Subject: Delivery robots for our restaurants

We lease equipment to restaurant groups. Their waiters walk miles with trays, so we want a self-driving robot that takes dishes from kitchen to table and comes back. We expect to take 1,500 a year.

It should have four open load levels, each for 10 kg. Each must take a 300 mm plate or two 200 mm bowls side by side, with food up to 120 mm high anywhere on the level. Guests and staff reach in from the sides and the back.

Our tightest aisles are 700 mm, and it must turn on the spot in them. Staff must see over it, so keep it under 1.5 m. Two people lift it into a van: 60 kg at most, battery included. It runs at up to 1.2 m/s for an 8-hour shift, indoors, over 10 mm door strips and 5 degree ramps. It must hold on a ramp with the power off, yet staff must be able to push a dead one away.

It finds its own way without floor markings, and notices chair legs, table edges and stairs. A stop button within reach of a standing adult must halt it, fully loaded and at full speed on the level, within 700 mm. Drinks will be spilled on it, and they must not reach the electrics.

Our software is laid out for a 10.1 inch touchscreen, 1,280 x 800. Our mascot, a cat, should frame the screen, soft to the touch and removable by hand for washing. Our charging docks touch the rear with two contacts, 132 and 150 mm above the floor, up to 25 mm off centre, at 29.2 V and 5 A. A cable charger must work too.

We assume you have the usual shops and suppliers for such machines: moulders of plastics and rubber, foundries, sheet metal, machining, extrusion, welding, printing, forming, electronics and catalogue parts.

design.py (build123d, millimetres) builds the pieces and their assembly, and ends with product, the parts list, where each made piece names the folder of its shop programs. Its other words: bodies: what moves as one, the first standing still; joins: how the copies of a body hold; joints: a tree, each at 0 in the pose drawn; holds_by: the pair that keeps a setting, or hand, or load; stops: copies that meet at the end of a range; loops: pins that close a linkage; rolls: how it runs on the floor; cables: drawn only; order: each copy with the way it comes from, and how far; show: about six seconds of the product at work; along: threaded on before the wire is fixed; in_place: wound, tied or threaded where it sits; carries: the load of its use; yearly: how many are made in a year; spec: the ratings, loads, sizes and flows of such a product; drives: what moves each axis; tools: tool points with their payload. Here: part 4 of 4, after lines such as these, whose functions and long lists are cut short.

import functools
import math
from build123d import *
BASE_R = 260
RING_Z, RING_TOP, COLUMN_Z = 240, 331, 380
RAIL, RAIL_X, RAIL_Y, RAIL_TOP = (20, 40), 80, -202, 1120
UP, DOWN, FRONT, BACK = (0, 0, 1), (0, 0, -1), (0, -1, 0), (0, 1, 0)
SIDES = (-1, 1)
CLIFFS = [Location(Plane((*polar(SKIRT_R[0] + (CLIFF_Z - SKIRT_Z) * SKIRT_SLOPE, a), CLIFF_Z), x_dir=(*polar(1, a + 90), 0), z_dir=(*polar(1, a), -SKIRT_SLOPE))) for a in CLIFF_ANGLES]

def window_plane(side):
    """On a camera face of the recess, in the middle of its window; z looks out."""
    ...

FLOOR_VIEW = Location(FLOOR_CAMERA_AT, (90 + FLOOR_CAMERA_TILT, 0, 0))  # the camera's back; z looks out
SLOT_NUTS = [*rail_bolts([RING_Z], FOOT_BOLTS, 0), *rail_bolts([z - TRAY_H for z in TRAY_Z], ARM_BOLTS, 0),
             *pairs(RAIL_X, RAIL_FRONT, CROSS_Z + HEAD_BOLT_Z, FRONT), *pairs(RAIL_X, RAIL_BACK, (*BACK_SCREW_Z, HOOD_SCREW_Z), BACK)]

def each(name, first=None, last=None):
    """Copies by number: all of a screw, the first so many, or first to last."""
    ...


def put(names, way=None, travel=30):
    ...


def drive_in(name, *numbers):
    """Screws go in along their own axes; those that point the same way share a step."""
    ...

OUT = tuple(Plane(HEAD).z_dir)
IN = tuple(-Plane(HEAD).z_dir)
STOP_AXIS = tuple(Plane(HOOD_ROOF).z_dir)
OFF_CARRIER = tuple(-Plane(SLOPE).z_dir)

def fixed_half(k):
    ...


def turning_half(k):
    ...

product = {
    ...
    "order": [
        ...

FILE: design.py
        {"group": "upper deck", "steps": [put("Upper plate-1"), put(each("Upper bushing", 3), UP, 10), put("Slot roof-1", DOWN), *drive_in("Roof screw")]},
        put("@upper deck", UP), put("Right foot-1", UP), put("Left foot-1", UP), *drive_in("Tie bolt"),
        # Lower shell, band, skirt and wheels go on from below, fascia and battery from front and rear; so each comes off again with the frame whole.
        put("Lower shell-1", DOWN, 200), put(each("Shell standoff", 6), DOWN, 100), put("Band-1", DOWN, 120),
        {"group": "skirt", "steps": [put("Skirt-1"), *[put(f"Cliff sensor-{k}", -Plane(place).z_dir, 15) for k, place in enumerate(CLIFFS, 1)]]}, put("@skirt", DOWN, 90), *drive_in("Skirt screw"),
        *[{"put": fixed_half(k) + turning_half(k), "path": [tuple(Vector(OFF_CARRIER) * 15), (0, 0, -170)]} for k in (1, 2)], put(each("Shaft cap", 2), OFF_CARRIER, 90), *drive_in("Cap screw"),
        {"group": "fascia", "steps": [put("Fascia-1"), *[put(f"Camera window-{k}", -window_plane(s).z_dir, 20) for k, s in enumerate(SIDES, 1)], put(each("Panel bracket", 2), BACK), *drive_in("Fascia screw")]},
        put("@fascia", FRONT, 180), put(each("Middle plate screw", 4), UP, 70),
        put("Battery-1", BACK, 370), {"group": "strap", "steps": [put("Battery strap-1"), put("Battery pad-1", FRONT, 10)]}, put("@strap", BACK, 90), *drive_in("Strap screw"),
        {"group": "hatch", "steps": [put("Hatch-1"), put(each("Charging strip", 2), BACK), *drive_in("Strip screw"), put(each("Cable lug", 2), FRONT), *drive_in("Lug screw"),
                                     put(["Main switch-1", "Rocker-1"], BACK), put(["Charger socket-1", "Socket insert-1", "Socket pins-1"], FRONT),
                                     put("Socket nut-1", BACK, 15)]},
        put("@hatch", BACK, 40), *drive_in("Hatch screw"),
        put(each("Rail", 2), UP, 170), put(each("Slot nut", len(SLOT_NUTS)), UP, RAIL_TOP - RING_Z), *drive_in("Foot bolt"),
        put("Navigation computer-1", UP, 60), *drive_in("Computer screw"),
        put("Servo driver-1", UP, 60), *drive_in("Driver screw"), put(each("Board standoff", 8), UP), put(["Power board-1", "Control board-1"], UP), *drive_in("Board screw", 8),
        put("Reserve battery-1", UP, 60), put(each("Deck standoff", 4), UP), put("Ring-1", UP, 900), *drive_in("Ring screw"),
        put(each("Crossmember", 3), FRONT),
        {"group": "head frame", "steps": [put("Head bracket-1"), put(each("Board standoff", 9, 12), IN, 12), put("Head computer-1", IN, 12), *drive_in("Board screw", 9, 12),
                                          {"group": "floor camera", "steps": [put("Floor camera bracket-1"), put("Floor camera-1", Plane(FLOOR_VIEW).z_dir), *drive_in("Camera screw", 5, 6)]},
                                          put("@floor camera", FRONT), *drive_in("Bracket screw", 5, 6)]},
        put("@head frame", UP, 100), put(each("Rail pin", 13, 20), FRONT), *drive_in("Front bolt"), {"put": each("Cable tie", 3), "in_place": "tied"},
        put(each("Right tray bracket", 3), (-1, 0, 0)), put(each("Left tray bracket", 3), (1, 0, 0)),
        put(each("Rail pin", 6), (-1, 0, 0)), put(each("Rail pin", 7, 12), (1, 0, 0)), *drive_in("Arm bolt"),
        {"group": "neck", "steps": [put("Neck panel-1"), put("Presence sensor-1", BACK, 20)]},
        put("Column front-1", FRONT, 60), put("@neck", FRONT, 50), *drive_in("Cover screw"),
        {"group": "column back", "steps": [put("Column back-1"), put(each("Speaker", 2), FRONT, 60), *drive_in("Speaker screw")]},
        {"put": ["@column back"], "path": [(0, 345, 0), (0, 0, 700)]}, *drive_in("Back screw", 6),
        {"group": "screen", "steps": [put("Screen frame-1"), put(["Touch glass-1", "Display-1"], OUT)]}, put("@screen", OUT), *drive_in("Frame screw"),
        {"group": "hood", "steps": [
            put("Hood-1"), put("Aerial-1", BACK, 15), put("Aerial nut-1", FRONT, 170),
            put(["Release switch-1", "Release button-1"], BACK), put("Release nut-1", FRONT, 170),
            put(["Stop body-1", "Stop button-1"], STOP_AXIS, 20), {"put": ["Stop nut-1"], "path": [(0, -0.3, -16), (0, -150, 0)]}, put("Stop contacts-1", FRONT, 150)]},
        put("@hood", BACK, 180), *drive_in("Back screw", 7, 8), *drive_in("Hood screw"),
        put("Cat cover-1", OUT, 40),
        # The deck lifts and slides out to the rear, and so opens the way to the fuses, both boards, the servo driver and the computer.
        {"group": "deck", "steps": [put("Deck-1"), put("Drip cover-1", DOWN, 20), {"put": ["Deck seal-1"], "in_place": "wound"}, put(each("Deck washer", 4), UP, 15)]},
        {"put": ["@deck"], "path": [(0, 0, 36), (0, 500, 0)]}, {"put": each("Deck screw"), "path": [(0, 0, 45), (0, 420, 0)]},
        put(each("Tray", 3), UP, 40), *drive_in("Tray screw"), put(each("Mat", 3), UP, 20),
    ],
    "show": [
        {"move": {"roll": 1100}, "seconds": 3.2},
        {"move": {"roll": 1000, **{f"castor swivel {k}": 180 for k in range(1, 5)}}, "seconds": 0.8},
        {"move": {"roll": 0}, "seconds": 2},
    ],
    "spec": {"grams": 48500, "size": [2 * BASE_R, 2 * BASE_R, None], "volts": 25.6, "watts": 60, "run_hours": 8, "ip": 20},
}
